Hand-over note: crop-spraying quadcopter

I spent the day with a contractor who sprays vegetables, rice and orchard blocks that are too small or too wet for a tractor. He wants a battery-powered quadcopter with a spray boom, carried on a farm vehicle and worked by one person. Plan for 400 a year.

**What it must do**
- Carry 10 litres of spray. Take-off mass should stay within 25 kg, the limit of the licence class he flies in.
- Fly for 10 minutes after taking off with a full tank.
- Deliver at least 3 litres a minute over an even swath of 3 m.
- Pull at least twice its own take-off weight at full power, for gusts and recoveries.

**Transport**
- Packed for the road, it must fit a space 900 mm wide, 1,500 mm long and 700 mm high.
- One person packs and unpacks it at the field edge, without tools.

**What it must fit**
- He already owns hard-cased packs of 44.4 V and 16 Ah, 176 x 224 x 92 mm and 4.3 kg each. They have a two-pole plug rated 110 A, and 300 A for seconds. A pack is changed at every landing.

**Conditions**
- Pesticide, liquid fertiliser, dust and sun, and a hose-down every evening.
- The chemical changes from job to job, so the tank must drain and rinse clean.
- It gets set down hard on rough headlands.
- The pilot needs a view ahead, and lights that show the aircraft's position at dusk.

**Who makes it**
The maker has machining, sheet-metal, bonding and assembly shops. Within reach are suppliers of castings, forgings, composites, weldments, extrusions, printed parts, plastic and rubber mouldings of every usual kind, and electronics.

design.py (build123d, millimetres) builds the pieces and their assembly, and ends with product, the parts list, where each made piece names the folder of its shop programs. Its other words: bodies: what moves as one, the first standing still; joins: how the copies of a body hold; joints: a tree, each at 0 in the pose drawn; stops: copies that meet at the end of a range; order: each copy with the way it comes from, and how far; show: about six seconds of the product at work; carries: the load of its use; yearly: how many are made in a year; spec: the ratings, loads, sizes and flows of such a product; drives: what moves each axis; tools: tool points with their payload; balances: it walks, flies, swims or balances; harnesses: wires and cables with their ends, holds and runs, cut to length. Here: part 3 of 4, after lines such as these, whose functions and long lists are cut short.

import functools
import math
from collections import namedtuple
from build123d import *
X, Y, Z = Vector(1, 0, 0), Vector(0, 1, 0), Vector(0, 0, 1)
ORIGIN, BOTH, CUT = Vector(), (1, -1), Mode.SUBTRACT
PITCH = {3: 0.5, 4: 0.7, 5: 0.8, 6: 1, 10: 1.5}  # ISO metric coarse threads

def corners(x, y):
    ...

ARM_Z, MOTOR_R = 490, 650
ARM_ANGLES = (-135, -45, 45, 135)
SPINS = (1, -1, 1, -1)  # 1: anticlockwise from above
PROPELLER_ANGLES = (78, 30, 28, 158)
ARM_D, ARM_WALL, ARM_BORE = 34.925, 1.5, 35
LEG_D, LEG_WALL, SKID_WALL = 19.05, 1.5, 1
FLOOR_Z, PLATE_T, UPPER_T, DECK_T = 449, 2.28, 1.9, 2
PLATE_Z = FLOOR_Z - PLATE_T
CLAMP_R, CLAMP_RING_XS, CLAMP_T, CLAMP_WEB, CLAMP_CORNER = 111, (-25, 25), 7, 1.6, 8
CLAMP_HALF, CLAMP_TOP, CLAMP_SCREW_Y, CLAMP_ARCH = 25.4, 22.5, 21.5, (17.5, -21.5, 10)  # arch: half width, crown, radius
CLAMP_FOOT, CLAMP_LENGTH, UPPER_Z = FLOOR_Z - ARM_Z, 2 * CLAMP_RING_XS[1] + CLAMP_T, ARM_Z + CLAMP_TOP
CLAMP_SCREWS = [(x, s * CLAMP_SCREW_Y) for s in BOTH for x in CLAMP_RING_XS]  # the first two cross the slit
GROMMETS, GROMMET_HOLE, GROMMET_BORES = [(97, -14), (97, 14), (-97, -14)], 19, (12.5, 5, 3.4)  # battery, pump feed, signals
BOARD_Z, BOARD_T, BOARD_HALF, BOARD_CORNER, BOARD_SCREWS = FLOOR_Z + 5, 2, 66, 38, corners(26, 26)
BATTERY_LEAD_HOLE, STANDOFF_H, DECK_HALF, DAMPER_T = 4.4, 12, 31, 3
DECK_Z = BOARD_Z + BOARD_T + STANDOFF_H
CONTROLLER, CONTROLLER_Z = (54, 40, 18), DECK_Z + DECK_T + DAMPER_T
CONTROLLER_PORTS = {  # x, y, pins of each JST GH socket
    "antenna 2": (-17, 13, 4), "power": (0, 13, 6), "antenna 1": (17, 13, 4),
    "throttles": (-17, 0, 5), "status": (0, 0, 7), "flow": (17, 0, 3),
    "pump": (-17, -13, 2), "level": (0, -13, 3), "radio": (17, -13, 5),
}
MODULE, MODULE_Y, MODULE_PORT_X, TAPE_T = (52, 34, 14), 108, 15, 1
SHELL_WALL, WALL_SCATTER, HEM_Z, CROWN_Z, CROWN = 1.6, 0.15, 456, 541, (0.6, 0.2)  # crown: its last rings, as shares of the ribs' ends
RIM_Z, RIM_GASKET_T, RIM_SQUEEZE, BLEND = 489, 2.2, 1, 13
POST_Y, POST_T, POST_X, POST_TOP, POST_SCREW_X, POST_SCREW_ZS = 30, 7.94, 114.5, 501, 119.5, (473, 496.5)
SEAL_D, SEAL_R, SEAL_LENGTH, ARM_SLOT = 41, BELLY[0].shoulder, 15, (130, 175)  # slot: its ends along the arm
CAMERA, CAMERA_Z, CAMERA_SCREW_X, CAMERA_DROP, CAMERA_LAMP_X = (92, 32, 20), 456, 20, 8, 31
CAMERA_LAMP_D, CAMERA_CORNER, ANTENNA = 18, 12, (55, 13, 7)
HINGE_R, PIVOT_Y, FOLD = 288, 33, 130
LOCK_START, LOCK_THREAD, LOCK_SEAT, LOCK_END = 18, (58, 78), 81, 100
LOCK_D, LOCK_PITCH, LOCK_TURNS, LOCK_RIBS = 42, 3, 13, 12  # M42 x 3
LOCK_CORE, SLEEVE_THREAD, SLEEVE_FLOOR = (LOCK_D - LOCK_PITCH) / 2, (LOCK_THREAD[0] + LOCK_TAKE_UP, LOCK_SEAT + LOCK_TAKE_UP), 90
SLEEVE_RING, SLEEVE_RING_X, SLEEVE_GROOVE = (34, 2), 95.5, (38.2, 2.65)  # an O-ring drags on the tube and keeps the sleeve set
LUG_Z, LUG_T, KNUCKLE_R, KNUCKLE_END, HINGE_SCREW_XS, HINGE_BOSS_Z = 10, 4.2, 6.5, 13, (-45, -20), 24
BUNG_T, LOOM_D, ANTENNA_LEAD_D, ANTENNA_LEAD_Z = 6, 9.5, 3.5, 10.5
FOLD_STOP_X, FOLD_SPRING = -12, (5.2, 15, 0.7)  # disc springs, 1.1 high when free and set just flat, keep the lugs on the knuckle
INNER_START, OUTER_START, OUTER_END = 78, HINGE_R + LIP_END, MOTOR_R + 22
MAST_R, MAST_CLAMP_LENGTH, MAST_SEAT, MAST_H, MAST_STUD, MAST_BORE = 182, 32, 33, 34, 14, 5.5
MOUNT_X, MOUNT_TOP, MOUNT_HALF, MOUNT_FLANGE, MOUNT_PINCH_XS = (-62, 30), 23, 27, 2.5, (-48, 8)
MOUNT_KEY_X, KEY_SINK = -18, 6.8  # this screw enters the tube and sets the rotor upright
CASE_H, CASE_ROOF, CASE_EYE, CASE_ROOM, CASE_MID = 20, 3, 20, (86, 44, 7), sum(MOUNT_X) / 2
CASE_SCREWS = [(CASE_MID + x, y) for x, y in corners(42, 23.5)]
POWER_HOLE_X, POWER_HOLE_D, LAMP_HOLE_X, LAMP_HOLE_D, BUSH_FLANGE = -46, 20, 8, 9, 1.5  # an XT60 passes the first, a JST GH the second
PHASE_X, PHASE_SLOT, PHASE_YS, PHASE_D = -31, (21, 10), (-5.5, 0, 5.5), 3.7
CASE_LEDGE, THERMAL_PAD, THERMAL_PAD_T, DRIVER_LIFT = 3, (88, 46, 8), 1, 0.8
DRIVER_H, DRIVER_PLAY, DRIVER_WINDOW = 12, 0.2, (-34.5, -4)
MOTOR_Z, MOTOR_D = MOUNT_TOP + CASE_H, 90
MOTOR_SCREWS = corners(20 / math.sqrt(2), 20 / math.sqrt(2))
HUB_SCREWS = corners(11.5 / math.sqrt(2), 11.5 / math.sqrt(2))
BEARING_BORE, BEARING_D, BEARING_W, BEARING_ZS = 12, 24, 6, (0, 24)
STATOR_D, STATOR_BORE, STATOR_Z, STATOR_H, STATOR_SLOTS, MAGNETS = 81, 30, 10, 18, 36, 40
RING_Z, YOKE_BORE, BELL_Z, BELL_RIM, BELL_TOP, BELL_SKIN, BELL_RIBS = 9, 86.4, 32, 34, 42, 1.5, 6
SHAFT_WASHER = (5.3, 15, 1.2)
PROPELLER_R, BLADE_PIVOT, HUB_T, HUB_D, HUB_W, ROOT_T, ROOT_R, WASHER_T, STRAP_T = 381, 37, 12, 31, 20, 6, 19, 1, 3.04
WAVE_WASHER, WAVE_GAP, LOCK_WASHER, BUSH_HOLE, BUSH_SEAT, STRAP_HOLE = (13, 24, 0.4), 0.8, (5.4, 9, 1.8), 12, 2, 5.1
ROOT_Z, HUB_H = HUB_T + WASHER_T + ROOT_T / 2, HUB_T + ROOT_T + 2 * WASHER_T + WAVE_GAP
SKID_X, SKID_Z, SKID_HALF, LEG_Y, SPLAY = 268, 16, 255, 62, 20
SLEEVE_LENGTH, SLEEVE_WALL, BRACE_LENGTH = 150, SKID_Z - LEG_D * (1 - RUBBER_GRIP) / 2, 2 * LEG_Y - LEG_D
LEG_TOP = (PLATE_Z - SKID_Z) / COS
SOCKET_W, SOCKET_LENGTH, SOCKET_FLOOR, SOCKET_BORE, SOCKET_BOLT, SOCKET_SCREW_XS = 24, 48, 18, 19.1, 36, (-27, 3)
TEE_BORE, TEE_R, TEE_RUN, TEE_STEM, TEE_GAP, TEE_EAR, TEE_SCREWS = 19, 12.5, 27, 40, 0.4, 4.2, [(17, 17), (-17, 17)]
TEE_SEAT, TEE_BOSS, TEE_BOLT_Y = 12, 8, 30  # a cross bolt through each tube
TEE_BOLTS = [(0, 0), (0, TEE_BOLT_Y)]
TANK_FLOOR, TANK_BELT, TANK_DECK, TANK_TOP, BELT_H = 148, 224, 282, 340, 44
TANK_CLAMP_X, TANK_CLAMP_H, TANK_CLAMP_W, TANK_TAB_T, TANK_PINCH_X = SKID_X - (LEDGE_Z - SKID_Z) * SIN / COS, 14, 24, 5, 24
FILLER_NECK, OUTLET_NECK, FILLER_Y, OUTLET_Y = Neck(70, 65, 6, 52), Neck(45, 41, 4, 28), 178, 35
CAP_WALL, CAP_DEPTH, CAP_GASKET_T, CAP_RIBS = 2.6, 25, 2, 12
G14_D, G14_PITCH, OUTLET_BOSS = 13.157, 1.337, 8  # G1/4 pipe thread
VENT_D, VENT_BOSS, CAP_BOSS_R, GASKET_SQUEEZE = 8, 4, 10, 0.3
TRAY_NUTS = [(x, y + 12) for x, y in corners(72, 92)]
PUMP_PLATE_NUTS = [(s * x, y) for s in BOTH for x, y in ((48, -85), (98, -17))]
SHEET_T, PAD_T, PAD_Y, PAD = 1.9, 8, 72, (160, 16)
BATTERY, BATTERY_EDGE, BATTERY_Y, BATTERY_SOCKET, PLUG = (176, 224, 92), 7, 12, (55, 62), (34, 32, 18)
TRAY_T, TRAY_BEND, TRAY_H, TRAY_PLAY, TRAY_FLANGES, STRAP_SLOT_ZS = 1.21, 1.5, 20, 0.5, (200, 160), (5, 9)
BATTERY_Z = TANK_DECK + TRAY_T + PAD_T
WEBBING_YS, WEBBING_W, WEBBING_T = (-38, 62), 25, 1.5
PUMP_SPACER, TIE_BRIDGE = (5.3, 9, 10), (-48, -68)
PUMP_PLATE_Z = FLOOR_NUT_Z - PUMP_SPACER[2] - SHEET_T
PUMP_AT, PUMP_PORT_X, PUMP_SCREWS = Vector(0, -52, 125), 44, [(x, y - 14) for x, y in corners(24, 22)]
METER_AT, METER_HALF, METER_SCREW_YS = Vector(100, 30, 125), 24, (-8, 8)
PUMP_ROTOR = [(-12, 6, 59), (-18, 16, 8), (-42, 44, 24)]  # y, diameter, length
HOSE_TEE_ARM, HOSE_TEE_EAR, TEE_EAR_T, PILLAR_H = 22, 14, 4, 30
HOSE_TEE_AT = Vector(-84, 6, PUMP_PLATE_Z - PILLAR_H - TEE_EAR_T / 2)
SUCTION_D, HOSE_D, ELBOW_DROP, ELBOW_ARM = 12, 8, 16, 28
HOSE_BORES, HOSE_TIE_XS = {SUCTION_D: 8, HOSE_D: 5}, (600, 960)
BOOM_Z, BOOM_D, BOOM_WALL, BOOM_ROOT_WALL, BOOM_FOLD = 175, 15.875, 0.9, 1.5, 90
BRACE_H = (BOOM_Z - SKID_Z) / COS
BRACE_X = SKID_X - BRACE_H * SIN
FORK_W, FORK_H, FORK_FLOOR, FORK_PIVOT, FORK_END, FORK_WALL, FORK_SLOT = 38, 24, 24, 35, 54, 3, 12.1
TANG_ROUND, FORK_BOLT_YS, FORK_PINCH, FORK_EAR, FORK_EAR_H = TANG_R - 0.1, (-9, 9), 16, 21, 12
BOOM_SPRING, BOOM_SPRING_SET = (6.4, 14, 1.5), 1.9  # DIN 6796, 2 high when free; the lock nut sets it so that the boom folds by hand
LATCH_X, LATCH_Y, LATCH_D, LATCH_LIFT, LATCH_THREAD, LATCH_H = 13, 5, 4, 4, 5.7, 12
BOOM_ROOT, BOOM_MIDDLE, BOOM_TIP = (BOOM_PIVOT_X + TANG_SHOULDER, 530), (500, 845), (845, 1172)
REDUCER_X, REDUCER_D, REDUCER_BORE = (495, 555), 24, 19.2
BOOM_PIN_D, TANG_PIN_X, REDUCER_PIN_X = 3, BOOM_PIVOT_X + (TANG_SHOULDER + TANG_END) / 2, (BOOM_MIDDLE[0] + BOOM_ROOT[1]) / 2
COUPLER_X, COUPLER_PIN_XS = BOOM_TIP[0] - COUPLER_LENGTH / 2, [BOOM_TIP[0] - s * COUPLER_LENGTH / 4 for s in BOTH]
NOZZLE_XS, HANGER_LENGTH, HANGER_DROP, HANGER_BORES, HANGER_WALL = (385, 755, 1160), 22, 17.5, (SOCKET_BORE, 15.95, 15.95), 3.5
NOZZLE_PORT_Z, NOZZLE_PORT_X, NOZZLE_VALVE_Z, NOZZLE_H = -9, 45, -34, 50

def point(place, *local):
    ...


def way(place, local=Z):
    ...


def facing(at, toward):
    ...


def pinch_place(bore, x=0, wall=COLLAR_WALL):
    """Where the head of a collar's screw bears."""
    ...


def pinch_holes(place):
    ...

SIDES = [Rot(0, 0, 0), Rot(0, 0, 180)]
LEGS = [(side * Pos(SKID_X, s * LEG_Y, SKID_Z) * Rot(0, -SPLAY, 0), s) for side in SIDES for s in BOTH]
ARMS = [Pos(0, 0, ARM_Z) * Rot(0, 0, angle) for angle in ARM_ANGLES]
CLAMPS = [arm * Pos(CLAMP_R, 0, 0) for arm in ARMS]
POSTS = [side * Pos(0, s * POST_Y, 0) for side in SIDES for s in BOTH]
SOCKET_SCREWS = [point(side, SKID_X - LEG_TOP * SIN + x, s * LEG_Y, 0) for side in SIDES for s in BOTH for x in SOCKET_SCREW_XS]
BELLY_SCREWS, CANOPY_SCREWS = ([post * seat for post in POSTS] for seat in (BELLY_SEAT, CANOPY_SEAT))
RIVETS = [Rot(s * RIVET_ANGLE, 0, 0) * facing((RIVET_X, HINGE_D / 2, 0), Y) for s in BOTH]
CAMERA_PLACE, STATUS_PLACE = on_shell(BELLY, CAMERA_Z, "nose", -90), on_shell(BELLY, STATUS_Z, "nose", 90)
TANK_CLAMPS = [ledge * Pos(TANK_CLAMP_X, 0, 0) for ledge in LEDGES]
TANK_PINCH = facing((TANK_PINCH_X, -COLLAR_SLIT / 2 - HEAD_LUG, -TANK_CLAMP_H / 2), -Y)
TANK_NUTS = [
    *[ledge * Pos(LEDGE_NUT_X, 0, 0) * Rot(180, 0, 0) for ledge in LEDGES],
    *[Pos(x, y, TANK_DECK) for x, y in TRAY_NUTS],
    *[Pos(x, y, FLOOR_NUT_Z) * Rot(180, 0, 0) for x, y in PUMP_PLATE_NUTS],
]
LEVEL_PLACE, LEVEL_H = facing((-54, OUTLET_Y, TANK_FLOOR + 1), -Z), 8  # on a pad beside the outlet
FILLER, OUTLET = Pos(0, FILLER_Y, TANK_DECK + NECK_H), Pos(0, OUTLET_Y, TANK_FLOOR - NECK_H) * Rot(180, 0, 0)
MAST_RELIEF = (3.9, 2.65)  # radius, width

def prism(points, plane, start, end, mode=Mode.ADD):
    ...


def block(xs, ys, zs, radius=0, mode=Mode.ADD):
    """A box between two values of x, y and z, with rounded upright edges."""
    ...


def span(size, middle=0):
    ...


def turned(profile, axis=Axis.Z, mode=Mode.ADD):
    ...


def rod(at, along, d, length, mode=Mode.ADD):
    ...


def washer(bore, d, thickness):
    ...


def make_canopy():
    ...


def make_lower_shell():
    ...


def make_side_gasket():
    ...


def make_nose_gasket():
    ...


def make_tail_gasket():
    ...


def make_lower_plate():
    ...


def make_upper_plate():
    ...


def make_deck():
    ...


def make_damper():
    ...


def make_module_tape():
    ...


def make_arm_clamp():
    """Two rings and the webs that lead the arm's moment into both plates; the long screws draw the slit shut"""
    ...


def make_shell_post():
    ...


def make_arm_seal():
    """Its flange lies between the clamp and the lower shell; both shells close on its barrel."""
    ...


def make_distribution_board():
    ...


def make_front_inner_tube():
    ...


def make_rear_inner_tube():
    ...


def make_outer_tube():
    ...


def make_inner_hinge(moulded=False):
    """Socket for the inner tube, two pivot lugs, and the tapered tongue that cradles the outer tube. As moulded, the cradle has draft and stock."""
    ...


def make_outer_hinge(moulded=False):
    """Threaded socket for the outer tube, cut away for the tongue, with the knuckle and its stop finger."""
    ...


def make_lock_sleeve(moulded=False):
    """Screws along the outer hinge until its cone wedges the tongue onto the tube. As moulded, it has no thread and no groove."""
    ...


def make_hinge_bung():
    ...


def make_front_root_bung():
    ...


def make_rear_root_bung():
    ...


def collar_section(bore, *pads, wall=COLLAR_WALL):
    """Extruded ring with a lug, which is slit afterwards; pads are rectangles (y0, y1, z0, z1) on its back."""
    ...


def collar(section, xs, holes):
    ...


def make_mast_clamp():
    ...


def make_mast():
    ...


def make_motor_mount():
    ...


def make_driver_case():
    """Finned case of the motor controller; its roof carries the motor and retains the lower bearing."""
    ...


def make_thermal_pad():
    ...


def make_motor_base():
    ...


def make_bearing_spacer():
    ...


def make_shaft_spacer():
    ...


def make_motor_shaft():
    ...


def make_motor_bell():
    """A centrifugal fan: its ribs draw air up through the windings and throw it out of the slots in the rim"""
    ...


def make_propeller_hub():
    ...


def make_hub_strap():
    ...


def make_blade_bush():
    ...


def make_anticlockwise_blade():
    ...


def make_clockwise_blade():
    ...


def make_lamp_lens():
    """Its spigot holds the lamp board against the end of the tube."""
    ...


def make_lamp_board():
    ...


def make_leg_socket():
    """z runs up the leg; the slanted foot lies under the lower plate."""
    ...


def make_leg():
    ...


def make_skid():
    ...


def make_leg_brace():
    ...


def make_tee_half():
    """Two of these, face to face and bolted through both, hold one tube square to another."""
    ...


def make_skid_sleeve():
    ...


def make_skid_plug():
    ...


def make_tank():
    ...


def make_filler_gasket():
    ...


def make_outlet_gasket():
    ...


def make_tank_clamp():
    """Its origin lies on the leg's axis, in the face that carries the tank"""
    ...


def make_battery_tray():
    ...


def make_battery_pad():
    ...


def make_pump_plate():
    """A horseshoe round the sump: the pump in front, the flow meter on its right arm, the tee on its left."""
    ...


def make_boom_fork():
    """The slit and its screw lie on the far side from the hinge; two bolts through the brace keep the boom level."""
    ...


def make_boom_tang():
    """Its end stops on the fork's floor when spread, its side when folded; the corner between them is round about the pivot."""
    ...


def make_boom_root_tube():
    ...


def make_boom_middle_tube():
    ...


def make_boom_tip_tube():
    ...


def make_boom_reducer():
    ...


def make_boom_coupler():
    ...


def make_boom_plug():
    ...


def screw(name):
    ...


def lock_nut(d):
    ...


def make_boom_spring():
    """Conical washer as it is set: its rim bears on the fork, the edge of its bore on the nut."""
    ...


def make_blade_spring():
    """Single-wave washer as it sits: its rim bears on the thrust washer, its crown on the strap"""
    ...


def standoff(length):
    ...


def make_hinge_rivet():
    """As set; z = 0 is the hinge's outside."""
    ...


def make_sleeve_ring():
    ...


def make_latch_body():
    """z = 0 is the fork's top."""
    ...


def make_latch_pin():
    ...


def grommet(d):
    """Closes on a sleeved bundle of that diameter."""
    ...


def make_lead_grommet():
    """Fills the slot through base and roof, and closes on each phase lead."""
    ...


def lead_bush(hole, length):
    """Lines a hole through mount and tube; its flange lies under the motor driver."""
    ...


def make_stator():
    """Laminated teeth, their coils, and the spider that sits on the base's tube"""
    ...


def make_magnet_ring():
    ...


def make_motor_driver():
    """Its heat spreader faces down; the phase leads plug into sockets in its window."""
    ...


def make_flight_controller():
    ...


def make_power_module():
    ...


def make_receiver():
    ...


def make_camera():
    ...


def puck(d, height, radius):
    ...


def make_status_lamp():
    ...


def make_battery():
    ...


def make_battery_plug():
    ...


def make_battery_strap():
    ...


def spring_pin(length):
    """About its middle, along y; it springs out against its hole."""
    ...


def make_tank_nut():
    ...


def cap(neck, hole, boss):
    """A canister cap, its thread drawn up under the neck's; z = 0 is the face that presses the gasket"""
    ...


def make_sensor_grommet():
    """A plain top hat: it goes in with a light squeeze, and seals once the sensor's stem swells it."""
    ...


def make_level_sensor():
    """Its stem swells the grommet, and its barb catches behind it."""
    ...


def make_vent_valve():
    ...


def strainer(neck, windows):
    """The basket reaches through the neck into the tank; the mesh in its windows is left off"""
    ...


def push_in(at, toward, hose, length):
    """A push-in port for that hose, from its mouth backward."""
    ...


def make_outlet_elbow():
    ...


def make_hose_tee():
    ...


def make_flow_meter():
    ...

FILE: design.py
def make_pump():
    """Valve head with its ports about the origin, then crankcase and motor can toward -y."""
    top = PUMP_PLATE_Z - PUMP_AT.Z
    with BuildPart() as part:
        prism([(x, z, 7) for x, z in corners(27, 26)], Plane.XZ, -16, 14)
        rod((0, -14, 0), -Y, 46, 24)
        rod((0, -38, 0), -Y, 54, 36)
        fillet(part.edges().group_by(Axis.Y)[0], 4)
        block(span(58), (-42, 14), (top - 9, top), 5)
        for x, z in corners(20, 19):
            rod((x, 16, z), Y, 6.5, 2.5)
        for s in BOTH:
            push_in(X * s * PUMP_PORT_X, X * s, SUCTION_D if s > 0 else HOSE_D, 20)
        for x, y in PUMP_SCREWS:
            rod((x, y, top), -Z, 4, 8, CUT)
        rod(X * PUMP_PORT_X, -X, 6, 2 * PUMP_PORT_X, CUT)
        for y, d, length in PUMP_ROTOR:
            rod((0, y + 0.1, 0), -Y, d + (0.06 if d < 10 else 3), length + 0.2, CUT)
    return part.part


def make_pump_rotor():
    """Shaft, eccentric and magnet bell"""
    with BuildPart() as part:
        for (y, d, length), throw in zip(PUMP_ROTOR, (0, 1, 0)):
            rod((throw, y, 0), -Y, d, length)
    return part.part


def nozzle_body(bore, ports):
    """Moulded in one with its hanger, a clamp round the boom, so that its ports lie along the tube."""
    section = collar_section(bore, (-8.5, 8.5, 0, HANGER_DROP), wall=HANGER_WALL)
    hanger = collar(section, span(HANGER_LENGTH), pinch_holes(pinch_place(bore, wall=HANGER_WALL)))
    with BuildPart() as part:
        add(HANGER * hanger)
        rod(ORIGIN, -Z, 16, NOZZLE_H)
        for s in ports:
            push_in((s * NOZZLE_PORT_X, 0, NOZZLE_PORT_Z), X * s, HOSE_D, 20)
            rod((0, 0, NOZZLE_PORT_Z), X * s, 10, NOZZLE_PORT_X - 10)
        rod((0, 0, NOZZLE_VALVE_Z), -X, 14, 18)
        rod((-18, 0, NOZZLE_VALVE_Z), -X, 27, 20)  # drip valve
        rod((-38, 0, NOZZLE_VALVE_Z), -X, 17, 6)
        for s in ports:
            rod((0, 0, NOZZLE_PORT_Z), X * s, 5, NOZZLE_PORT_X, CUT)
        rod((0, 0, NOZZLE_PORT_Z + 3), -Z, 6, NOZZLE_H, CUT)
    return part.part


def make_nozzle_tip():
    with BuildPart() as part:
        turned([(8, 7), (11, 7), (11, -5), (9, -7), (5, -7), (4, -13), (0.6, -13), (0.6, -9), (3, -6), (3, 0), (8, 0)])
        prism([(0, -10.5), (1.2, -13), (-1.2, -13)], Plane.YZ, *span(12), CUT)
    return part.part


# ---------------------------------------------------------------- assembly

SCREWS = {  # stainless A2, with thread locker
    "Clamp foot screw": ("ISO7380", 3, 10), "Clamp top screw": ("ISO7380", 3, 10), "Clamp pinch screw": ("ISO7380", 3, 35), "Arm key screw": ("ISO7380", 3, 8),
    "Post screw": ("ISO7380", 3, 10), "Board screw": ("ISO7380", 3, 16), "Deck screw": ("ISO7380", 3, 6), "Lower shell screw": ("ISO7380", 3, 8),
    "Canopy screw": ("ISO7380", 3, 8), "Camera screw": ("ISO7380", 3, 8), "Hinge screw": ("ISO7380", 3, 8), "Pivot bolt": ("ISO4762", 5, 40),
    "Mast clamp screw": ("ISO4762", 3, 10), "Mount screw": ("ISO4762", 3, 10), "Case screw": ("ISO4762", 3, 8), "Motor screw": ("ISO7380", 4, 10),
    "Shaft screw": ("ISO7380", 5, 10), "Hub screw": ("ISO4762", 3, 30), "Blade bolt": ("ISO7380", 5, 25), "Socket screw": ("ISO7380", 5, 10),
    "Leg bolt": ("ISO4762", 4, 30), "Tee screw": ("ISO4762", 3, 14), "Tank clamp screw": ("ISO4762", 3, 10), "Tank screw": ("ISO7380", 5, 12),
    "Tray screw": ("ISO7380", 5, 10), "Pump plate screw": ("ISO7380", 5, 20), "Pump screw": ("ISO7380", 4, 8), "Meter screw": ("ISO7380", 3, 8),
    "Pillar screw": ("ISO7380", 3, 10), "Fork screw": ("ISO4762", 4, 12), "Boom bolt": ("ISO4762", 6, 35), "Hanger screw": ("ISO4762", 3, 10),
    "Tee bolt": ("ISO4762", 3, 30), "Fork bolt": ("ISO4762", 3, 30), "Mount key screw": ("ISO10642", 3, 8),
}
NOZZLE_NAMES, FLOOR_GROMMETS = ("Root nozzle", "Through nozzle", "End nozzle"), ("Grommet", "Pump grommet", "Signal grommet")
FLIP, Z_TO_X = Rot(180, 0, 0), Rot(0, 90, 0)


def each(places, *offsets):
    return [place * offset for place in places for offset in offsets]


def spots(points, z, turn=Pos()):
    return [Pos(*tuple(p)[:2], z) * turn for p in points]


def placed(piece, places):
    return [place * piece for place in places]


HINGES, MOUNTS = each(ARMS, Pos(HINGE_R, 0, 0)), each(ARMS, Pos(MOTOR_R, 0, 0))
LUG_FACES = each(HINGES, *[facing((0, PIVOT_Y, s * (LUG_Z + LUG_T)), Z * s) for s in BOTH])
MASTS = each(ARMS[2:], Pos(MAST_R, 0, 0))
MOTORS = each(MOUNTS, Pos(0, 0, MOTOR_Z))
ROTORS = [motor * Rot(0, 0, angle - heading) for motor, angle, heading in zip(MOTORS, PROPELLER_ANGLES, ARM_ANGLES)]
HUBS = each(ROTORS, Pos(0, 0, BELL_TOP))
PIVOTS = each(HUBS, *each(SIDES, Pos(BLADE_PIVOT, 0, 0)))
BLADES = {spin: [pivot * Pos(0, 0, ROOT_Z) for k, pivot in enumerate(PIVOTS) if SPINS[k // 2] == spin] for spin in BOTH}
DRIVER_Z = MOUNT_TOP + DRIVER_LIFT
CAMERA_SEAT = CAMERA_PLACE * Pos(0, 0, WALL_SCATTER)
LEG_PLACES = [leg for leg, _ in LEGS]
TEES = [*each(LEG_PLACES, Plane.YZ.location),
        *[leg * Plane((0, 0, BRACE_H), x_dir=Z * s, z_dir=X).location for leg, s in LEGS]]
SKID_ENDS = [facing((x, y, SKID_Z), Y * y) for x, y in corners(SKID_X, SKID_HALF)]
CAP_LIFT = Pos(0, 0, CAP_GASKET_T - GASKET_SQUEEZE)
ELBOW = OUTLET * CAP_LIFT * Pos(0, 0, OUTLET_BOSS) * Rot(0, 0, -90)
BATTERY_PLUG = Pos(BATTERY_SOCKET[0], BATTERY_Y - BATTERY[1] / 2, BATTERY_Z + BATTERY_SOCKET[1]) * Rot(90, 0, 0)
BOOMS = each(SIDES, Pos(0, 0, BOOM_Z))
FORKS = each(BOOMS, Pos(BRACE_X, 0, 0))
TURNED_FORKS = [FORKS[0], FORKS[1] * FLIP]  # the left one lies upside down, so that both booms fold to the rear
LATCHES = [fork * Pos(FORK_PIVOT + LATCH_X, s * LATCH_Y, FORK_H / 2) for fork, s in zip(FORKS, BOTH)]
HANGER = Pos(0, 0, HANGER_DROP) * FLIP
HANGER_SCREWS = [HANGER * pinch_place(bore, wall=HANGER_WALL) for bore in HANGER_BORES]
NOZZLES = each(BOOMS, *[Pos(x, 0, -HANGER_DROP) for x in NOZZLE_XS])
PILLAR = Pos(HOSE_TEE_AT + (0, HOSE_TEE_EAR, TEE_EAR_T / 2))

if __name__ == "__main__":
    assembly = Compound(children=[
        Pos(0, 0, PLATE_Z) * make_lower_plate(),  # Lower plate-1
        Pos(0, 0, UPPER_Z) * make_upper_plate(),  # Upper plate-1
        Pos() * make_canopy(),  # Canopy-1
        Pos() * make_lower_shell(),  # Lower shell-1
        *placed(make_side_gasket(), [Pos(0, 0, RIM_Z), Pos(0, 0, RIM_Z + RIM_GASKET_T) * Rot(0, 180, 0)]),  # Side gasket
        Pos(0, 0, RIM_Z) * make_nose_gasket(),  # Nose gasket-1
        Pos(0, 0, RIM_Z) * make_tail_gasket(),  # Tail gasket-1
        *placed(make_arm_clamp(), CLAMPS),  # Arm clamp
        *placed(make_shell_post(), each(POSTS, Pos(0, 0, FLOOR_Z))),  # Shell post
        *placed(make_arm_seal(), each(ARMS, Pos(SEAL_R, 0, 0))),  # Arm seal
        Pos(*GROMMETS[0], PLATE_Z) * grommet(GROMMET_BORES[0]),  # Grommet-1
        Pos(*GROMMETS[1], PLATE_Z) * grommet(GROMMET_BORES[1]),  # Pump grommet-1
        Pos(*GROMMETS[2], PLATE_Z) * grommet(GROMMET_BORES[2]),  # Signal grommet-1
        *placed(screw("Clamp foot screw"), each(CLAMPS, *spots(CLAMP_SCREWS, PLATE_Z - ARM_Z, FLIP))),  # Clamp foot screw
        *placed(screw("Clamp top screw"), each(CLAMPS, *spots(CLAMP_SCREWS[2:], CLAMP_TOP + UPPER_T))),  # Clamp top screw
        *placed(screw("Clamp pinch screw"), each(CLAMPS, *spots(CLAMP_SCREWS[:2], CLAMP_TOP + UPPER_T))),  # Clamp pinch screw
        *placed(screw("Arm key screw"), each(CLAMPS, Pos(CLAMP_RING_XS[0], 0, CLAMP_TOP + UPPER_T))),  # Arm key screw
        *placed(screw("Post screw"), each(POSTS, Pos(POST_SCREW_X, 0, PLATE_Z) * FLIP)),  # Post screw

        *placed(screw("Lower shell screw"), each(BELLY_SCREWS, Pos(0, 0, WALL_SCATTER))),  # Lower shell screw
        *placed(screw("Canopy screw"), each(CANOPY_SCREWS, Pos(0, 0, WALL_SCATTER))),  # Canopy screw

        Pos(0, 0, BOARD_Z) * make_distribution_board(),  # Distribution board-1
        *placed(washer(3.2, 7, BOARD_Z - FLOOR_Z), spots(BOARD_SCREWS, FLOOR_Z)),  # Board spacer
        *placed(standoff(STANDOFF_H), spots(BOARD_SCREWS, BOARD_Z + BOARD_T)),  # Deck standoff
        *placed(screw("Board screw"), spots(BOARD_SCREWS, PLATE_Z, FLIP)),  # Board screw
        Pos(0, 0, DECK_Z) * make_deck(),  # Deck-1
        *placed(screw("Deck screw"), spots(BOARD_SCREWS, DECK_Z + DECK_T)),  # Deck screw
        Pos(0, 0, DECK_Z + DECK_T) * make_damper(),  # Damper-1
        Pos(0, 0, CONTROLLER_Z) * make_flight_controller(),  # Flight controller-1
        *placed(make_module_tape(), each(SIDES, Pos(0, MODULE_Y, FLOOR_Z))),  # Module tape
        Pos(0, MODULE_Y, FLOOR_Z + TAPE_T) * make_power_module(),  # Power module-1
        Pos(0, -MODULE_Y, FLOOR_Z + TAPE_T) * make_receiver(),  # Receiver-1
        CAMERA_SEAT * make_camera(),  # Camera-1
        *placed(puck(CAMERA_LAMP_D, 5, 1.9), [CAMERA_SEAT * Pos(s * CAMERA_LAMP_X, -CAMERA_DROP, CAMERA[2] - 3) for s in BOTH]),  # Camera lamp
        *placed(screw("Camera screw"), [CAMERA_PLACE * Pos(s * CAMERA_SCREW_X, 0, -SHELL_WALL) * FLIP for s in BOTH]),  # Camera screw
        STATUS_PLACE * Pos(0, 0, WALL_SCATTER) * make_status_lamp(),  # Status lamp-1
        *placed(make_mast_clamp(), MASTS),  # Mast clamp
        *placed(screw("Mast clamp screw"), each(MASTS, pinch_place(ARM_BORE))),  # Mast clamp screw
        *placed(make_mast(), each(MASTS, Pos(0, 0, MAST_SEAT))),  # Mast
        *placed(puck(*ANTENNA), each(MASTS, Pos(0, 0, MAST_SEAT + MAST_H))),  # Antenna

        *placed(make_front_inner_tube(), each(ARMS[:2], Pos(INNER_START, 0, 0))),  # Front inner tube
        *placed(make_rear_inner_tube(), each(ARMS[2:], Pos(INNER_START, 0, 0))),  # Rear inner tube
        *placed(make_inner_hinge(), HINGES),  # Inner hinge
        *placed(screw("Hinge screw"), each(HINGES, *[facing((x, 0, s * HINGE_BOSS_Z), Z * s) for s in BOTH for x in HINGE_SCREW_XS])),  # Hinge screw
        *placed(make_outer_hinge(), HINGES),  # Outer hinge
        *placed(screw("Pivot bolt"), each(LUG_FACES[::2], Pos(0, 0, FOLD_SPRING[2]))),  # Pivot bolt
        *placed(washer(*FOLD_SPRING), LUG_FACES),  # Pivot spring washer
        *placed(lock_nut(5), each(LUG_FACES[1::2], Pos(0, 0, FOLD_SPRING[2]))),  # Pivot nut
        *placed(make_lock_sleeve(), each(HINGES, Z_TO_X)),  # Lock sleeve
        *placed(make_sleeve_ring(), each(HINGES, Pos(SLEEVE_RING_X, 0, 0) * Z_TO_X)),  # Sleeve ring
        *placed(make_outer_tube(), each(ARMS, Pos(OUTER_START, 0, 0))),  # Outer tube
        *placed(make_hinge_rivet(), each(HINGES, *RIVETS)),  # Hinge rivet
        *placed(make_hinge_bung(), each(ARMS, Pos(OUTER_START, 0, 0) * Z_TO_X)),  # Hinge bung
        *placed(make_front_root_bung(), each(ARMS[:2], Pos(INNER_START, 0, 0) * Z_TO_X)),  # Front root bung
        *placed(make_rear_root_bung(), each(ARMS[2:], Pos(INNER_START, 0, 0) * Z_TO_X)),  # Rear root bung

        *placed(make_motor_mount(), MOUNTS),  # Motor mount
        *placed(screw("Mount screw"), each(MOUNTS, *[pinch_place(ARM_BORE, x) for x in MOUNT_PINCH_XS])),  # Mount screw
        *placed(screw("Mount key screw"), each(MOUNTS, Pos(MOUNT_KEY_X, 0, MOUNT_TOP))),  # Mount key screw
        *placed(lead_bush(POWER_HOLE_D, 10), each(MOUNTS, Pos(POWER_HOLE_X, 0, MOUNT_TOP))),  # Power grommet
        *placed(lead_bush(LAMP_HOLE_D, 8), each(MOUNTS, Pos(LAMP_HOLE_X, 0, MOUNT_TOP))),  # Tip grommet
        *placed(make_lamp_board(), each(ARMS, Pos(OUTER_END, 0, 0) * Z_TO_X)),  # Lamp board
        *placed(make_lamp_lens(), each(MOUNTS, Pos(MOUNT_X[1], 0, 0) * Z_TO_X)),  # Lamp lens
        *placed(make_driver_case(), each(MOUNTS, Pos(0, 0, MOUNT_TOP))),  # Driver case
        *placed(make_thermal_pad(), each(MOUNTS, Pos(0, 0, MOUNT_TOP))),  # Thermal pad
        *placed(make_motor_driver(), each(MOUNTS, Pos(0, 0, DRIVER_Z))),  # Motor driver
        *placed(screw("Case screw"), each(MOUNTS, *spots(CASE_SCREWS, MOUNT_TOP - MOUNT_FLANGE, FLIP))),  # Case screw
        *placed(make_motor_base(), MOTORS),  # Motor base
        *placed(screw("Motor screw"), each(MOTORS, *spots(MOTOR_SCREWS, -CASE_ROOF, FLIP))),  # Motor screw
        *placed(make_lead_grommet(), each(MOTORS, Pos(PHASE_X, 0, 0))),  # Lead grommet
        *placed(make_stator(), each(MOTORS, Pos(0, 0, STATOR_Z))),  # Stator
        *placed(washer(16.4, BEARING_D, BEARING_W), each(MOTORS, *[Pos(0, 0, z) for z in BEARING_ZS])),  # Bearing outer ring
        *placed(washer(BEARING_BORE, 15.8, BEARING_W), each(MOTORS, *[Pos(0, 0, z) for z in BEARING_ZS])),  # Bearing inner ring
        *placed(make_bearing_spacer(), each(MOTORS, Pos(0, 0, BEARING_W))),  # Bearing spacer
        *placed(make_shaft_spacer(), each(ROTORS, Pos(0, 0, BEARING_W))),  # Shaft spacer
        *placed(make_motor_shaft(), ROTORS),  # Motor shaft
        *placed(make_motor_bell(), ROTORS),  # Motor bell
        *placed(make_magnet_ring(), each(ROTORS, Pos(0, 0, RING_Z))),  # Magnet ring
        *placed(washer(*SHAFT_WASHER), each(ROTORS, FLIP)),  # Shaft washer
        *placed(screw("Shaft screw"), each(ROTORS, FLIP * Pos(0, 0, SHAFT_WASHER[2]))),  # Shaft screw
        *placed(make_propeller_hub(), HUBS),  # Propeller hub
        *placed(make_hub_strap(), each(HUBS, Pos(0, 0, HUB_H))),  # Hub strap
        *placed(screw("Hub screw"), each(HUBS, *spots(HUB_SCREWS, HUB_H + STRAP_T))),  # Hub screw
        *placed(washer(*LOCK_WASHER), each(PIVOTS, Pos(0, 0, HUB_H + STRAP_T))),  # Blade lock washer
        *placed(screw("Blade bolt"), each(PIVOTS, Pos(0, 0, HUB_H + STRAP_T + LOCK_WASHER[2]))),  # Blade bolt
        *placed(make_blade_bush(), each(PIVOTS, Pos(0, 0, HUB_T - BUSH_SEAT))),  # Blade bush
        *placed(washer(BUSH_HOLE + 0.4, WAVE_WASHER[1], WASHER_T), each(PIVOTS, Pos(0, 0, HUB_T), Pos(0, 0, ROOT_Z + ROOT_T / 2))),  # Blade washer
        *placed(make_blade_spring(), each(PIVOTS, Pos(0, 0, HUB_H - WAVE_GAP))),  # Blade spring
        *placed(make_anticlockwise_blade(), BLADES[1]),  # Anticlockwise blade
        *placed(make_clockwise_blade(), BLADES[-1]),  # Clockwise blade

        *placed(make_leg_socket(), each(LEG_PLACES, Pos(0, 0, LEG_TOP))),  # Leg socket
        *placed(screw("Socket screw"), spots(SOCKET_SCREWS, FLOOR_Z)),  # Socket screw
        *placed(make_leg(), each(LEG_PLACES, Pos(0, 0, LEG_D / 2))),  # Leg
        *placed(screw("Leg bolt"), [leg * facing((0, s * SOCKET_W / 2, LEG_TOP - SOCKET_BOLT), Y * s) for leg, s in LEGS]),  # Leg bolt
        *placed(lock_nut(4), [leg * facing((0, -s * SOCKET_W / 2, LEG_TOP - SOCKET_BOLT), Y * -s) for leg, s in LEGS]),  # Leg nut
        *placed(make_skid(), each(SIDES, Pos(SKID_X, -SKID_HALF, SKID_Z) * Rot(0, -SPLAY, 0))),  # Skid
        *placed(make_leg_brace(), each(FORKS, Pos(0, -BRACE_LENGTH / 2, 0) * Rot(0, -SPLAY, 0))),  # Leg brace
        *placed(make_tee_half(), each(TEES, Pos(), Rot(0, 180, 0))),  # Tee half
        *placed(screw("Tee screw"), each(TEES, *spots(TEE_SCREWS, TEE_EAR))),  # Tee screw
        *placed(lock_nut(3), each(TEES, *spots(TEE_SCREWS, -TEE_EAR, FLIP), *spots(TEE_BOLTS, -TEE_SEAT, FLIP))),  # Tee nut
        *placed(screw("Tee bolt"), each(TEES, *spots(TEE_BOLTS, TEE_SEAT))),  # Tee bolt
        *placed(make_skid_sleeve(), each(SKID_ENDS, Pos(0, 0, -SLEEVE_LENGTH))),  # Skid sleeve
        *placed(make_skid_plug(), SKID_ENDS),  # Skid plug

        Pos() * make_tank(),  # Tank-1
        *placed(make_tank_nut(), TANK_NUTS),  # Tank nut
        *placed(make_tank_clamp(), TANK_CLAMPS),  # Tank clamp
        *placed(screw("Tank clamp screw"), each(TANK_CLAMPS, TANK_PINCH)),  # Tank clamp screw
        *placed(screw("Tank screw"), each(TANK_NUTS[:4], Pos(0, 0, TANK_TAB_T))),  # Tank screw
        FILLER * make_filler_gasket(),  # Filler gasket-1
        FILLER * CAP_LIFT * cap(FILLER_NECK, VENT_D, VENT_BOSS),  # Filler cap-1
        FILLER * CAP_LIFT * make_vent_valve(),  # Vent valve-1
        FILLER * strainer(FILLER_NECK, 8),  # Filler strainer-1
        OUTLET * strainer(OUTLET_NECK, 4),  # Strainer-1
        OUTLET * make_outlet_gasket(),  # Outlet gasket-1
        OUTLET * CAP_LIFT * cap(OUTLET_NECK, G14_D, OUTLET_BOSS),  # Outlet cap-1
        ELBOW * make_outlet_elbow(),  # Outlet elbow-1
        LEVEL_PLACE * make_sensor_grommet(),  # Sensor grommet-1
        LEVEL_PLACE * make_level_sensor(),  # Level sensor-1
        Pos(0, 0, TANK_DECK) * make_battery_tray(),  # Battery tray-1
        *placed(screw("Tray screw"), spots(TRAY_NUTS, TANK_DECK + TRAY_T)),  # Tray screw
        *placed(make_battery_pad(), [Pos(0, BATTERY_Y + s * PAD_Y, TANK_DECK + TRAY_T) for s in BOTH]),  # Battery pad
        Pos(0, BATTERY_Y, BATTERY_Z) * make_battery(),  # Battery-1
        *placed(make_battery_strap(), [Pos(0, y, BATTERY_Z) for y in WEBBING_YS]),  # Battery strap
        BATTERY_PLUG * make_battery_plug(),  # Battery plug-1

        Pos(0, 0, PUMP_PLATE_Z) * make_pump_plate(),  # Pump plate-1
        *placed(washer(*PUMP_SPACER), spots(PUMP_PLATE_NUTS, PUMP_PLATE_Z + SHEET_T)),  # Pump plate spacer
        *placed(screw("Pump plate screw"), spots(PUMP_PLATE_NUTS, PUMP_PLATE_Z, FLIP)),  # Pump plate screw
        Pos(PUMP_AT) * make_pump(),  # Pump-1
        Pos(PUMP_AT) * make_pump_rotor(),  # Pump rotor-1
        *placed(screw("Pump screw"), spots([PUMP_AT + p for p in PUMP_SCREWS], PUMP_PLATE_Z + SHEET_T)),  # Pump screw
        Pos(METER_AT) * make_flow_meter(),  # Flow meter-1
        *placed(screw("Meter screw"), spots([METER_AT + Y * y for y in METER_SCREW_YS], PUMP_PLATE_Z + SHEET_T)),  # Meter screw
        Pos(HOSE_TEE_AT) * make_hose_tee(),  # Hose tee-1
        PILLAR * standoff(PILLAR_H),  # Pillar-1
        *placed(screw("Pillar screw"), each([PILLAR], Pos(0, 0, PILLAR_H + SHEET_T), Pos(0, 0, -TEE_EAR_T) * FLIP)),  # Pillar screw

        *placed(make_boom_fork(), TURNED_FORKS),  # Boom fork
        *placed(screw("Fork screw"), each(TURNED_FORKS, Pos(-FORK_PINCH, 0, FORK_EAR_H / 2))),  # Fork screw
        *placed(screw("Fork bolt"), each(FORKS, *[Pos(0, y, FORK_H / 2) for y in FORK_BOLT_YS])),  # Fork bolt
        *placed(lock_nut(3), each(FORKS, *[Pos(0, y, -FORK_H / 2) * FLIP for y in FORK_BOLT_YS])),  # Fork nut
        *placed(screw("Boom bolt"), each(FORKS, Pos(FORK_PIVOT, 0, FORK_H / 2))),  # Boom bolt
        *placed(lock_nut(6), each(FORKS, Pos(FORK_PIVOT, 0, -FORK_H / 2 - BOOM_SPRING_SET) * FLIP)),  # Boom nut
        *placed(make_boom_spring(), each(FORKS, Pos(FORK_PIVOT, 0, -FORK_H / 2) * FLIP)),  # Boom spring washer
        *placed(make_latch_body(), LATCHES),  # Latch body
        *placed(make_latch_pin(), LATCHES),  # Latch pin
        *placed(make_boom_tang(), each(TURNED_FORKS, Pos(FORK_PIVOT, 0, 0))),  # Boom tang
        *placed(make_boom_root_tube(), each(BOOMS, Pos(BOOM_ROOT[0], 0, 0))),  # Boom root tube
        *placed(make_boom_reducer(), each(BOOMS, Pos(REDUCER_X[0], 0, 0))),  # Boom reducer
        *placed(make_boom_middle_tube(), each(BOOMS, Pos(BOOM_MIDDLE[0], 0, 0))),  # Boom middle tube
        *placed(make_boom_coupler(), each(BOOMS, Pos(COUPLER_X, 0, 0))),  # Boom coupler
        *placed(make_boom_tip_tube(), each(BOOMS, Pos(BOOM_TIP[0], 0, 0))),  # Boom tip tube
        *placed(spring_pin(20), each(BOOMS, *[Pos(x, 0, 0) for x in (TANG_PIN_X, *COUPLER_PIN_XS)])),  # Boom pin
        *placed(spring_pin(REDUCER_D), each(BOOMS, Pos(REDUCER_PIN_X, 0, 0))),  # Reducer pin
        *placed(make_boom_plug(), each(BOOMS, Pos(BOOM_TIP[1], 0, 0) * Z_TO_X)),  # Boom plug
        *placed(nozzle_body(HANGER_BORES[0], BOTH), NOZZLES[::3]),  # Root nozzle
        *placed(nozzle_body(HANGER_BORES[1], BOTH), NOZZLES[1::3]),  # Through nozzle
        *placed(nozzle_body(HANGER_BORES[2], [-1]), NOZZLES[2::3]),  # End nozzle
        *placed(screw("Hanger screw"), [nozzle * HANGER_SCREWS[k % 3] for k, nozzle in enumerate(NOZZLES)]),  # Hanger screw
        *placed(make_nozzle_tip(), each(NOZZLES, Pos(0, 0, -NOZZLE_H))),  # Nozzle tip
    ])


# ---------------------------------------------------------------- wiring and hoses
# 44.4 V: battery, 73 A in hover with a full tank and 260 A for seconds, through its plug (the isolator) and 8 AWG to the distribution board.
#   Four motor drivers, 18 A each, by XT60 and 12 AWG inside the arms; each feeds its stator and, with 12 V, its lamp board.
#   Pump, 1.4 A, by a 5 A fuse, XT30 and an XT60 pair before the tank; power module, 0.3 A, by a 2 A fuse and XT30.
# 5 V: power module, 1.8 A, to the flight controller, which feeds receiver, camera, antennas, status lamp, flow meter and level sensor.
# Throttle pulses pass through the board to the drivers; a driver stops when they cease or the pilot disarms.
#   None are sent until the safety button in the status lamp is pressed, and disarming calls for it again.

def lead(copy, at, out, **more):
    return {"on": copy, "by": "lead", "at": at, "out": out, **more}


def board_plug(ref, **more):
    return {"board": "Distribution board-1", "ref": ref, "keyed": "numbered sleeve", **more}


def gh_plug(copy, at, pins, **more):
    return {"on": copy, "by": f"JST GH {pins}", "at": at, "out": Z, "row": X, "keyed": "numbered sleeve", **more}


def port(name, **more):
    x, y, pins = CONTROLLER_PORTS[name]
    return gh_plug("Flight controller-1", (x, y, CONTROLLER_Z + CONTROLLER[2]), pins, **more)


def signal_wires(nets, amps, start="a", end="b"):
    colours = {"+5V": "red", "GND": "black"}
    return [[net, f"{start}.{k}", f"{end}.{k}", f"AWG26 silicone {colours.get(net, 'white')}", amps if net in colours else 0.01] for k, net in enumerate(nets, 1)]


def power_wires(net, size, amps, start="a", end="b"):
    return [["GND", f"{start}.1", f"{end}.1", f"{size} silicone black", amps], [net, f"{start}.2", f"{end}.2", f"{size} silicone red", amps]]


def link(name, after, a, b, via, wires=(), holds=None, cables=(), **run):
    """A harness with two ends."""
    return {"name": name, "after": after, "ends": {"a": a, "b": b}, "holds": holds or {}, "runs": [{"via": ["a", *via, "b"], **run}], "wires": wires, "cables": cables}


def hose(name, after, d, a, b, via, holds=None):
    ends = [{"on": copy, "by": "fitting", "at": at, "out": out} for copy, at, out in (a, b)]
    return link(name, after, *ends, via, holds=holds, cables=[{"kind": f"white PU hose {d}x{HOSE_BORES[d]}", "d": d, "from": "a", "to": "b"}])


def nozzle_port(k, s):
    return f"{NOZZLE_NAMES[k % 3]}-{k // 3 + 1}", point(NOZZLES[k], s * NOZZLE_PORT_X, 0, NOZZLE_PORT_Z), way(NOZZLES[k], X * s)


def leg_tie(i, height, x, y):
    return {"tie": f"Leg-{i + 1}", "at": point(LEG_PLACES[i], x, y, height), "along": way(LEG_PLACES[i])}


def floor_hold(k, along=Z):
    return {"by": f"{FLOOR_GROMMETS[k]}-1", "at": (*GROMMETS[k], PLATE_Z + PLATE_T / 2), "along": along}


def root_bung(i):
    return f"{'Rear' if i > 1 else 'Front'} root bung-{i % 2 + 1}"


def arm_harnesses(i):
    """A bung grips the loom on each side of the fold; the length that folding takes lies coiled in the inner tube."""
    n, arm, mount, driver = i + 1, ARMS[i], MOUNTS[i], f"Motor driver-{i + 1}"
    pins = {pin: point(mount, POWER_HOLE_X + x, y, DRIVER_Z) for pin, x, y in (("1", 2, -2.5), ("2", 2, 2.5), ("3", -2, -1), ("4", -2, 1))}
    coil = [point(arm * Rot(90 * k, 0, 0), r, 10, 0) for k, r in enumerate(range(264, 100, -20))]
    return [
        {"name": f"Arm {n}", "after": f"@whole arm {n}",
         "ends": {"driver": lead(driver, point(mount, POWER_HOLE_X, 0, DRIVER_Z), -Z, pins=pins),
                  "power": board_plug(f"J{n}", fitted_in_place=True), "throttle": board_plug(f"J{n + 4}", fitted_in_place=True)},
         "holds": {"hinge": {"by": f"Hinge bung-{n}", "at": point(arm, OUTER_START + BUNG_T / 2, 0, 0), "along": way(arm, -X)},
                   "root": {"by": root_bung(i), "at": point(arm, INNER_START + BUNG_T / 2, 0, 0), "along": way(arm, -X)}},
         "runs": [{"via": ["driver", 330, point(mount, POWER_HOLE_X - 6, 0, 2), "hinge", 275, *coil, "root"], "cover": "braid"},
                  ["root", 90, point(arm, 60, -8, 14), point(arm, 42, -30, 22), "power"], ["root", 75, point(arm, 62, -8, 6), "throttle"]],
         "wires": [*power_wires("VBAT", "AWG12", 18, "power", "driver"),
                   [f"M{n}", "throttle.1", "driver.3", "AWG26 silicone white", 0.01], ["GND", "throttle.2", "driver.4", "AWG26 silicone black", 0.01]]},
        *[link(f"Phase {net}{n}", driver, lead(f"Stator-{n}", point(MOTORS[i], PHASE_X, y, STATOR_Z - 2.5), -Z),
               {"on": driver, "by": "bullet", "at": point(mount, DRIVER_WINDOW[1], y, DRIVER_Z + DRIVER_H / 3), "out": way(arm, -X), "amps": 60, "keyed": "colour"}, [32],
               [[net, "a.1", "b.1", f"AWG14 silicone {colour}", 26]]) for net, colour, y in zip("UVW", ("blue", "yellow", "orange"), PHASE_YS)],
        link(f"Tip lamp {n}", f"Lamp board-{n}", gh_plug(driver, point(mount, LAMP_HOLE_X, 0, DRIVER_Z), 2, out=-Z, row=way(arm, X)),
             {"board": f"Lamp board-{n}", "ref": "J1", "out": way(arm, -X)}, [90, point(mount, -4, 5, 6), point(mount, -20, 0, -2), point(mount, -4, -5, -6)],
             [["+12V", "a.1", "b.1", "AWG26 silicone red", 0.05], ["GND", "a.2", "b.2", "AWG26 silicone black", 0.05]], cover="sleeve"),
    ]


def antenna_harness(j):
    arm, s = ARMS[j + 2], BOTH[j]
    root = {"by": root_bung(j + 2), "at": point(arm, INNER_START + BUNG_T / 2, 0, ANTENNA_LEAD_Z), "along": way(arm, -X)}
    return link(f"Antenna {j + 1}", f"@whole arm {j + 3}", lead(f"Antenna-{j + 1}", point(MASTS[j], 0, 0, MAST_SEAT + MAST_H), -Z),
                port(f"antenna {j + 1}", fitted_in_place=True), [157, point(MASTS[j], 0, 0, 20), point(MASTS[j], -14, 0, 9), "root", 85, (s * 28, 24, 512)],
                signal_wires(("+5V", "CAN_H", "CAN_L", "GND"), 0.08), {"root": root}, cover="sleeve")


def boom_hose(j, k):
    """From nozzle k to the next, tied to the tube between them."""
    x = HOSE_TIE_XS[k]
    inner, outer = (abs(nozzle - x) - NOZZLE_PORT_X + 2 for nozzle in NOZZLE_XS[k:k + 2])
    tie = {"tie": f"Boom {('middle', 'tip')[k]} tube-{j + 1}", "at": point(BOOMS[j], x, 0, -(BOOM_D + HOSE_D) / 2 - 0.3), "along": way(BOOMS[j], X)}
    return hose(f"Boom hose {2 * j + k + 1}", f"Nozzle tip-{3 * j + 1}", HOSE_D, nozzle_port(3 * j + k, 1), nozzle_port(3 * j + k + 1, -1), [inner, "tie", outer], {"tie": tie})


MODULE_TOP, TANK_FITTED = FLOOR_Z + TAPE_T + MODULE[2], "Tank screw-4"
PUMP_PLUG_AT, PUMP_PLUG_WAY = Vector(66, -175, 238), X.rotate(Axis.Y, -20)
harnesses = [
    *[harness for i in range(4) for harness in arm_harnesses(i)], antenna_harness(0), antenna_harness(1),
    # It is soldered to the board on the bench, and led out through the floor before it gets its plug
    {"name": "Battery lead", "after": "Distribution board-1",
     "ends": {"a": board_plug("J11"),
              "b": {"on": "Battery-1", "drawn": "Battery plug-1", "by": "SB50", "amps": 110, "mm2": 10, "at": point(BATTERY_PLUG, PLUG[0] / 2, 0, PLUG[2] / 2),
                    "out": X, "row": Z, "fitted_in_place": True}},
     "holds": {"floor": {**floor_hold(0, -Z), "after": "@board"}, "leg": {**leg_tie(1, 390, -16, 0), "after": "Leg nut-4"}},
     "runs": [{"via": ["a", 105, (72, -20, 492), "floor", 105, (102, -36, 408), "leg"], "cover": "sleeve"}, ["leg", 115, (126, -82, 347), (110, -109, 351), "b"]],
     "wires": power_wires("VBAT", "AWG8", 73)},
    link("Module feed", "Power module-1", board_plug("J12"), lead("Power module-1", (MODULE_PORT_X, MODULE_Y, MODULE_TOP), Z),
         [145, (-40, 55, 498), (0, 92, 496)], power_wires("MODULE", "AWG20", 0.3)),
    link("Controller feed", "Power module-1", gh_plug("Power module-1", (-MODULE_PORT_X, MODULE_Y, MODULE_TOP), 6), port("power"),
         [130, (-14, 85, 495), (-12, 40, 508)], signal_wires(("+5V", "+5V", "AMPS", "VOLTS", "GND", "GND"), 0.9)),
    link("Throttles", "Power module-1", board_plug("J10"), port("throttles"), [95, (-26, -44, 492), (-26, -12, 506)], signal_wires(("M1", "M4", "M3", "M2", "GND"), 0.01)),
    link("Radio", "Receiver-1", gh_plug("Receiver-1", (MODULE_PORT_X, -MODULE_Y, MODULE_TOP), 5), port("radio"),
         [125, (15, -85, 495), (16, -35, 508)], signal_wires(("+5V", "SBUS", "TX", "RX", "GND"), 0.95)),
    link("Camera", "@belly", lead("Camera-1", CAMERA_PLACE.position, -way(CAMERA_PLACE)),
         gh_plug("Receiver-1", (-MODULE_PORT_X, -MODULE_Y, MODULE_TOP), 4), [75, (-4, -132, 466), (-11, -118, 484)], signal_wires(("+5V", "D-", "D+", "GND"), 0.6), cover="twisted"),
    link("Status lamp", "@belly", lead("Status lamp-1", STATUS_PLACE.position, -way(STATUS_PLACE)), port("status", fitted_in_place=True),
         [185, (0, 120, 478), (12, 70, 502), (8, 20, 514)], signal_wires(("+5V", "SDA", "SCL", "SAFETY", "D-", "D+", "GND"), 0.1), cover="twisted"),
    {"name": "Pump", "after": TANK_FITTED,
     "ends": {"pump": lead("Pump-1", PUMP_AT + (0, -74, 12), -Y), "power": {"by": "XT60", "at": PUMP_PLUG_AT, "out": -PUMP_PLUG_WAY, "row": PUMP_PLUG_WAY.cross(Y), "mates": "Pump feed.socket"},
              "sensor": lead("Level sensor-1", point(LEVEL_PLACE, 0, 0, LEVEL_H), way(LEVEL_PLACE)),
              "speed": port("pump", fitted_in_place=True), "level": port("level", fitted_in_place=True)},
     "holds": {"plate": {"tie": "Pump plate-1", "at": (*TIE_BRIDGE, PUMP_PLATE_Z - 1.7), "along": -Y},
               "leg": leg_tie(2, 385, 0, 12), "floor": floor_hold(2)},
     "runs": [["pump", 130, (2, -160, 160), (14, -174, 205), "power"],
              {"via": ["pump", 420, (2, -168, 178), (-20, -178, 218), (-60, -178, 226), (-119, -160, 280), (-134, -132, 322), "leg"], "cover": "sleeve"},
              {"via": ["sensor", 122, (-54, 20, 134), "plate", 420, (-56, -150, 185), (-92, -176, 235), (-124, -158, 282), (-138, -130, 324), "leg", 145,
                       (-112, -82, 402), (-92, -60, 412), "floor"], "cover": "sleeve"},
              ["floor", 132, (-70, -16, 500), (-32, -14, 508), "speed"], ["floor", 148, (-70, -10, 502), (-15, -10, 514), "level"]],
     "wires": [*power_wires("PUMP", "AWG18", 1.4, "power", "pump"), *signal_wires(("+5V", "LEVEL", "GND"), 0.02, "sensor", "level"),
               ["SPEED", "speed.1", "pump.3", "AWG26 silicone white", 0.01], ["GND", "speed.2", "pump.4", "AWG26 silicone black", 0.01]]},
    {"name": "Pump feed", "after": TANK_FITTED,
     "ends": {"power": board_plug("J9", fitted_in_place=True), "socket": {"by": "XT60", "at": PUMP_PLUG_AT, "out": PUMP_PLUG_WAY, "row": PUMP_PLUG_WAY.cross(Y), "mates": "Pump.power"},
              "meter": lead("Flow meter-1", METER_AT + (16, 0, 6), X), "flow": port("flow", fitted_in_place=True)},
     "holds": {"leg": leg_tie(1, 370, 0, 12.5), "floor": floor_hold(1)},
     "runs": [["socket", 235, (122, -168, 266), (136, -140, 305), (126, -88, 335), (134, -48, 336), "leg"],
              {"via": ["meter", 295, (160, 0, 180), (184, -25, 228), (164, -38, 300), "leg", 138, (128, -36, 398), (106, 4, 410), "floor"], "cover": "sleeve"},
              ["floor", 145, (72, 22, 500), (36, 44, 502), "power"], ["floor", 132, (70, 14, 500), (30, 4, 508), "flow"]],
     "wires": power_wires("PUMP", "AWG18", 1.4, "power", "socket") + signal_wires(("+5V", "FLOW", "GND"), 0.02, "meter", "flow")},
    hose("Outlet hose", "Pump plate screw-1", SUCTION_D, ("Outlet elbow-1", point(ELBOW, ELBOW_ARM, 0, ELBOW_DROP), Y), ("Flow meter-1", METER_AT + Y * METER_HALF, Y), [175]),
    hose("Suction hose", "Pump plate screw-1", SUCTION_D, ("Flow meter-1", METER_AT - Y * METER_HALF, -Y), ("Pump-1", PUMP_AT + X * PUMP_PORT_X, X), [92]),
    hose("Delivery hose", "Pump plate screw-1", HOSE_D, ("Pump-1", PUMP_AT - X * PUMP_PORT_X, -X), ("Hose tee-1", HOSE_TEE_AT - Y * HOSE_TEE_ARM, -Y), [62]),
    hose("Right feed hose", "Boom nut-1", HOSE_D, ("Hose tee-1", HOSE_TEE_AT + X * HOSE_TEE_ARM, X), nozzle_port(0, -1), [446, (0, 3, 115), (80, 0, 98), (190, 0, 60), (270, 0, 115)]),
    hose("Left feed hose", "Boom nut-2", HOSE_D, ("Hose tee-1", HOSE_TEE_AT - X * HOSE_TEE_ARM, -X), nozzle_port(3, -1), [256, (-200, 0, 100)]),
    *[boom_hose(j, k) for j in (0, 1) for k in (0, 1)],
]

# ---------------------------------------------------------------- product

ALLOY, PROFILE, SHEET, NYLON = "aluminium 6061-T6", "aluminium 6063-T6", "aluminium 5052-H32", "PA6-GF30"
PLATE, LAMINATE = "aluminium 7075-T6", "phenolic laminate"
BLACK_METAL, BRIGHT, BLACK, RUBBER, RED, MILKY = "#1c1c1e anodised aluminium", "aluminium", "black plastic", "black rubber", "#ee2d55 plastic", "#f4f1ea plastic"


def made(material, finish, *names, **more):
    return {name: {"folder": name.lower().replace(" ", "_"), "material": material, "finish": finish, **more} for name in names}


def bought(what, material, finish, grams, *threads, **more):
    return {"bought": what, "material": material, "finish": finish, "grams": grams, **({"threads": threads} if threads else {}), **more}


def thread(male, d, start, end, pitch=None):
    return {"male": male, "d": d, "pitch": pitch or PITCH[d], "from": start, "to": end}


def nth(index, *names, per=1):
    """The copies of these pieces that belong to the arm, leg or side of that index."""
    return [f"{name}-{index * per + k + 1}" for name in names for k in range(per)]


def every(count, *names):
    return nth(0, *names, per=count)


def put(copies, source=Z, travel=40):
    return {"put": [copies] if isinstance(copies, str) else copies, "from": source, "travel": travel}


def screwed_on(copies, place, neck):
    return {**put(copies, way(place), CAP_DEPTH + 3), "lead": neck.pitch, "at": place.position}


def inner_tube(i):
    return f"{'Rear' if i > 1 else 'Front'} inner tube-{i % 2 + 1}"


def blades(i):
    return nth(i // 2, "Anticlockwise blade" if SPINS[i] > 0 else "Clockwise blade", per=2)


def nozzles(j):
    return nth(j, *NOZZLE_NAMES)


def boom_tubes(j):
    return nth(j, "Boom root tube", "Boom middle tube", "Boom tip tube")


MOTOR_NAME = "frameless brushless motor 8118, 36 slots, 40 magnets, 100 rpm/V, 44 V, 80 A peak"
PUMP_NAME = "diaphragm pump with brushless motor and driver, 44 V 60 W, 5 L/min, 3.5 bar"
CAMERA_NAME = "pilot's camera with two LED lamps, 5 V 3 W"
FILLER_NAME = "vented canister screw cap DIN 71 (S70 x 6) with duckbill valve"
LATCH_NAME = "spring-loaded index plunger M6 with knob, pin 4 mm, stroke 4 mm"
pieces = {
    **made(PLATE, BLACK_METAL, "Lower plate", "Upper plate"),
    **made(LAMINATE, "#1b1b1d plastic", "Deck"),
    **made("ASA", RED, "Canopy", "Lower shell"),
    **made("foam", "black foam", "Side gasket", "Nose gasket", "Tail gasket", "Damper", "Module tape", "Battery pad", "Skid sleeve"),
    **made("rubber EPDM", RUBBER, "Arm seal", "Skid plug", "Boom plug", "Hinge bung", "Front root bung", "Rear root bung"),
    **made("silicone", "grey rubber", "Thermal pad"),
    **made("rubber FKM", RUBBER, "Filler gasket", "Outlet gasket"),
    **made(ALLOY, BLACK_METAL, "Arm clamp", "Front inner tube", "Rear inner tube", "Outer tube", "Leg socket", "Leg", "Skid", "Leg brace",
           "Boom tang", "Boom root tube", "Boom reducer", "Boom coupler", "Boom fork", "Tank clamp"),
    **made(ALLOY, BRIGHT, "Shell post", "Driver case", "Motor base", "Bearing spacer", "Shaft spacer", "Motor bell", "Propeller hub", "Hub strap",
           "Boom middle tube", "Boom tip tube"),
    **made(PROFILE, BRIGHT, "Motor mount"),
    **made(ALLOY, BLACK_METAL, "Mast", threads=[thread(True, 10, Z * -MAST_STUD, Z * -MAST_RELIEF[1])]),
    **made(PROFILE, BLACK_METAL, "Mast clamp", threads=[thread(False, 10, Z * MAST_SEAT, Z * ARM_BORE / 2)]),
    **made(SHEET, BLACK_METAL, "Battery tray", "Pump plate"),
    **made("stainless steel 303", "stainless steel", "Motor shaft", "Blade bush"),
    **made(NYLON, BLACK, "Tee half", "Inner hinge", "Anticlockwise blade", "Clockwise blade"),
    **made(NYLON, BLACK, "Outer hinge", threads=[thread(True, LOCK_D, X * LOCK_THREAD[0], X * LOCK_SEAT, LOCK_PITCH)]),
    **made(NYLON, BLACK, "Lock sleeve", threads=[thread(False, LOCK_D, Z * SLEEVE_THREAD[0], Z * SLEEVE_THREAD[1], LOCK_PITCH)]),
    **made("PC", "clear", "Lamp lens"),
    **made("HDPE", MILKY, "Tank"),
    **made("FR4", "black plastic", "Distribution board"),
    **made("FR4", "white plastic", "Lamp board"),
    **{name: {"bought": f"{kind} M{d}x{length}", "material": "stainless steel 304", "finish": "stainless steel"} for name, (kind, d, length) in SCREWS.items()},
    **{name: {"bought": size, "material": "stainless steel 304", "finish": "stainless steel"} for name, size in
       (("Pivot nut", "ISO7040 M5"), ("Leg nut", "ISO10511 M4"), ("Tee nut", "ISO10511 M3"), ("Fork nut", "ISO10511 M3"), ("Boom nut", "ISO7040 M6"))},
    "Blade spring": bought("single-wave spring washer 13 x 24 x 0.4, 2.2 high when free", "stainless spring steel 301", "stainless steel", 1),
    "Blade lock washer": bought("wedge-locking washer pair 5.4 x 9 x 1.8", "stainless steel 316", "stainless steel", 0.5),
    "Sleeve ring": {"bought": "ORING 34x2", "material": "rubber FKM", "finish": RUBBER},
    "Hinge rivet": bought("sealed countersunk blind rivet 4 x 11", SHEET, BLACK_METAL, 0.6, set=True),
    "Bearing outer ring": {"bought": "BEARING 6901"},
    "Bearing inner ring": {"bought": "BEARING 6901"},
    "Shaft washer": bought("large washer 5.3 x 15 x 1.2", "stainless steel 304", "stainless steel", 1.5),
    "Blade washer": bought("nylon thrust washer 12.4 x 24 x 1", "PA6", "white plastic", 0.4),
    "Board spacer": bought("nylon spacer 3.2 x 7 x 5", "PA6", BLACK, 0.2),
    "Deck standoff": bought("hexagon spacer M3 x 12, tapped through", ALLOY, BRIGHT, 0.7, thread(False, 3, ORIGIN, Z * STANDOFF_H)),
    "Pillar": bought("hexagon spacer M3 x 30, tapped through", ALLOY, BLACK_METAL, 1.7, thread(False, 3, ORIGIN, Z * PILLAR_H)),
    **{name: bought(f"sleeved sealing grommet for a {d} mm cable and a {GROMMET_HOLE} mm hole", "rubber EPDM", RUBBER, 3)
       for name, d in zip(FLOOR_GROMMETS, GROMMET_BORES)},
    "Lead grommet": bought("oval sealing grommet 21 x 10 x 5 for three leads", "silicone", RUBBER, 1.4),
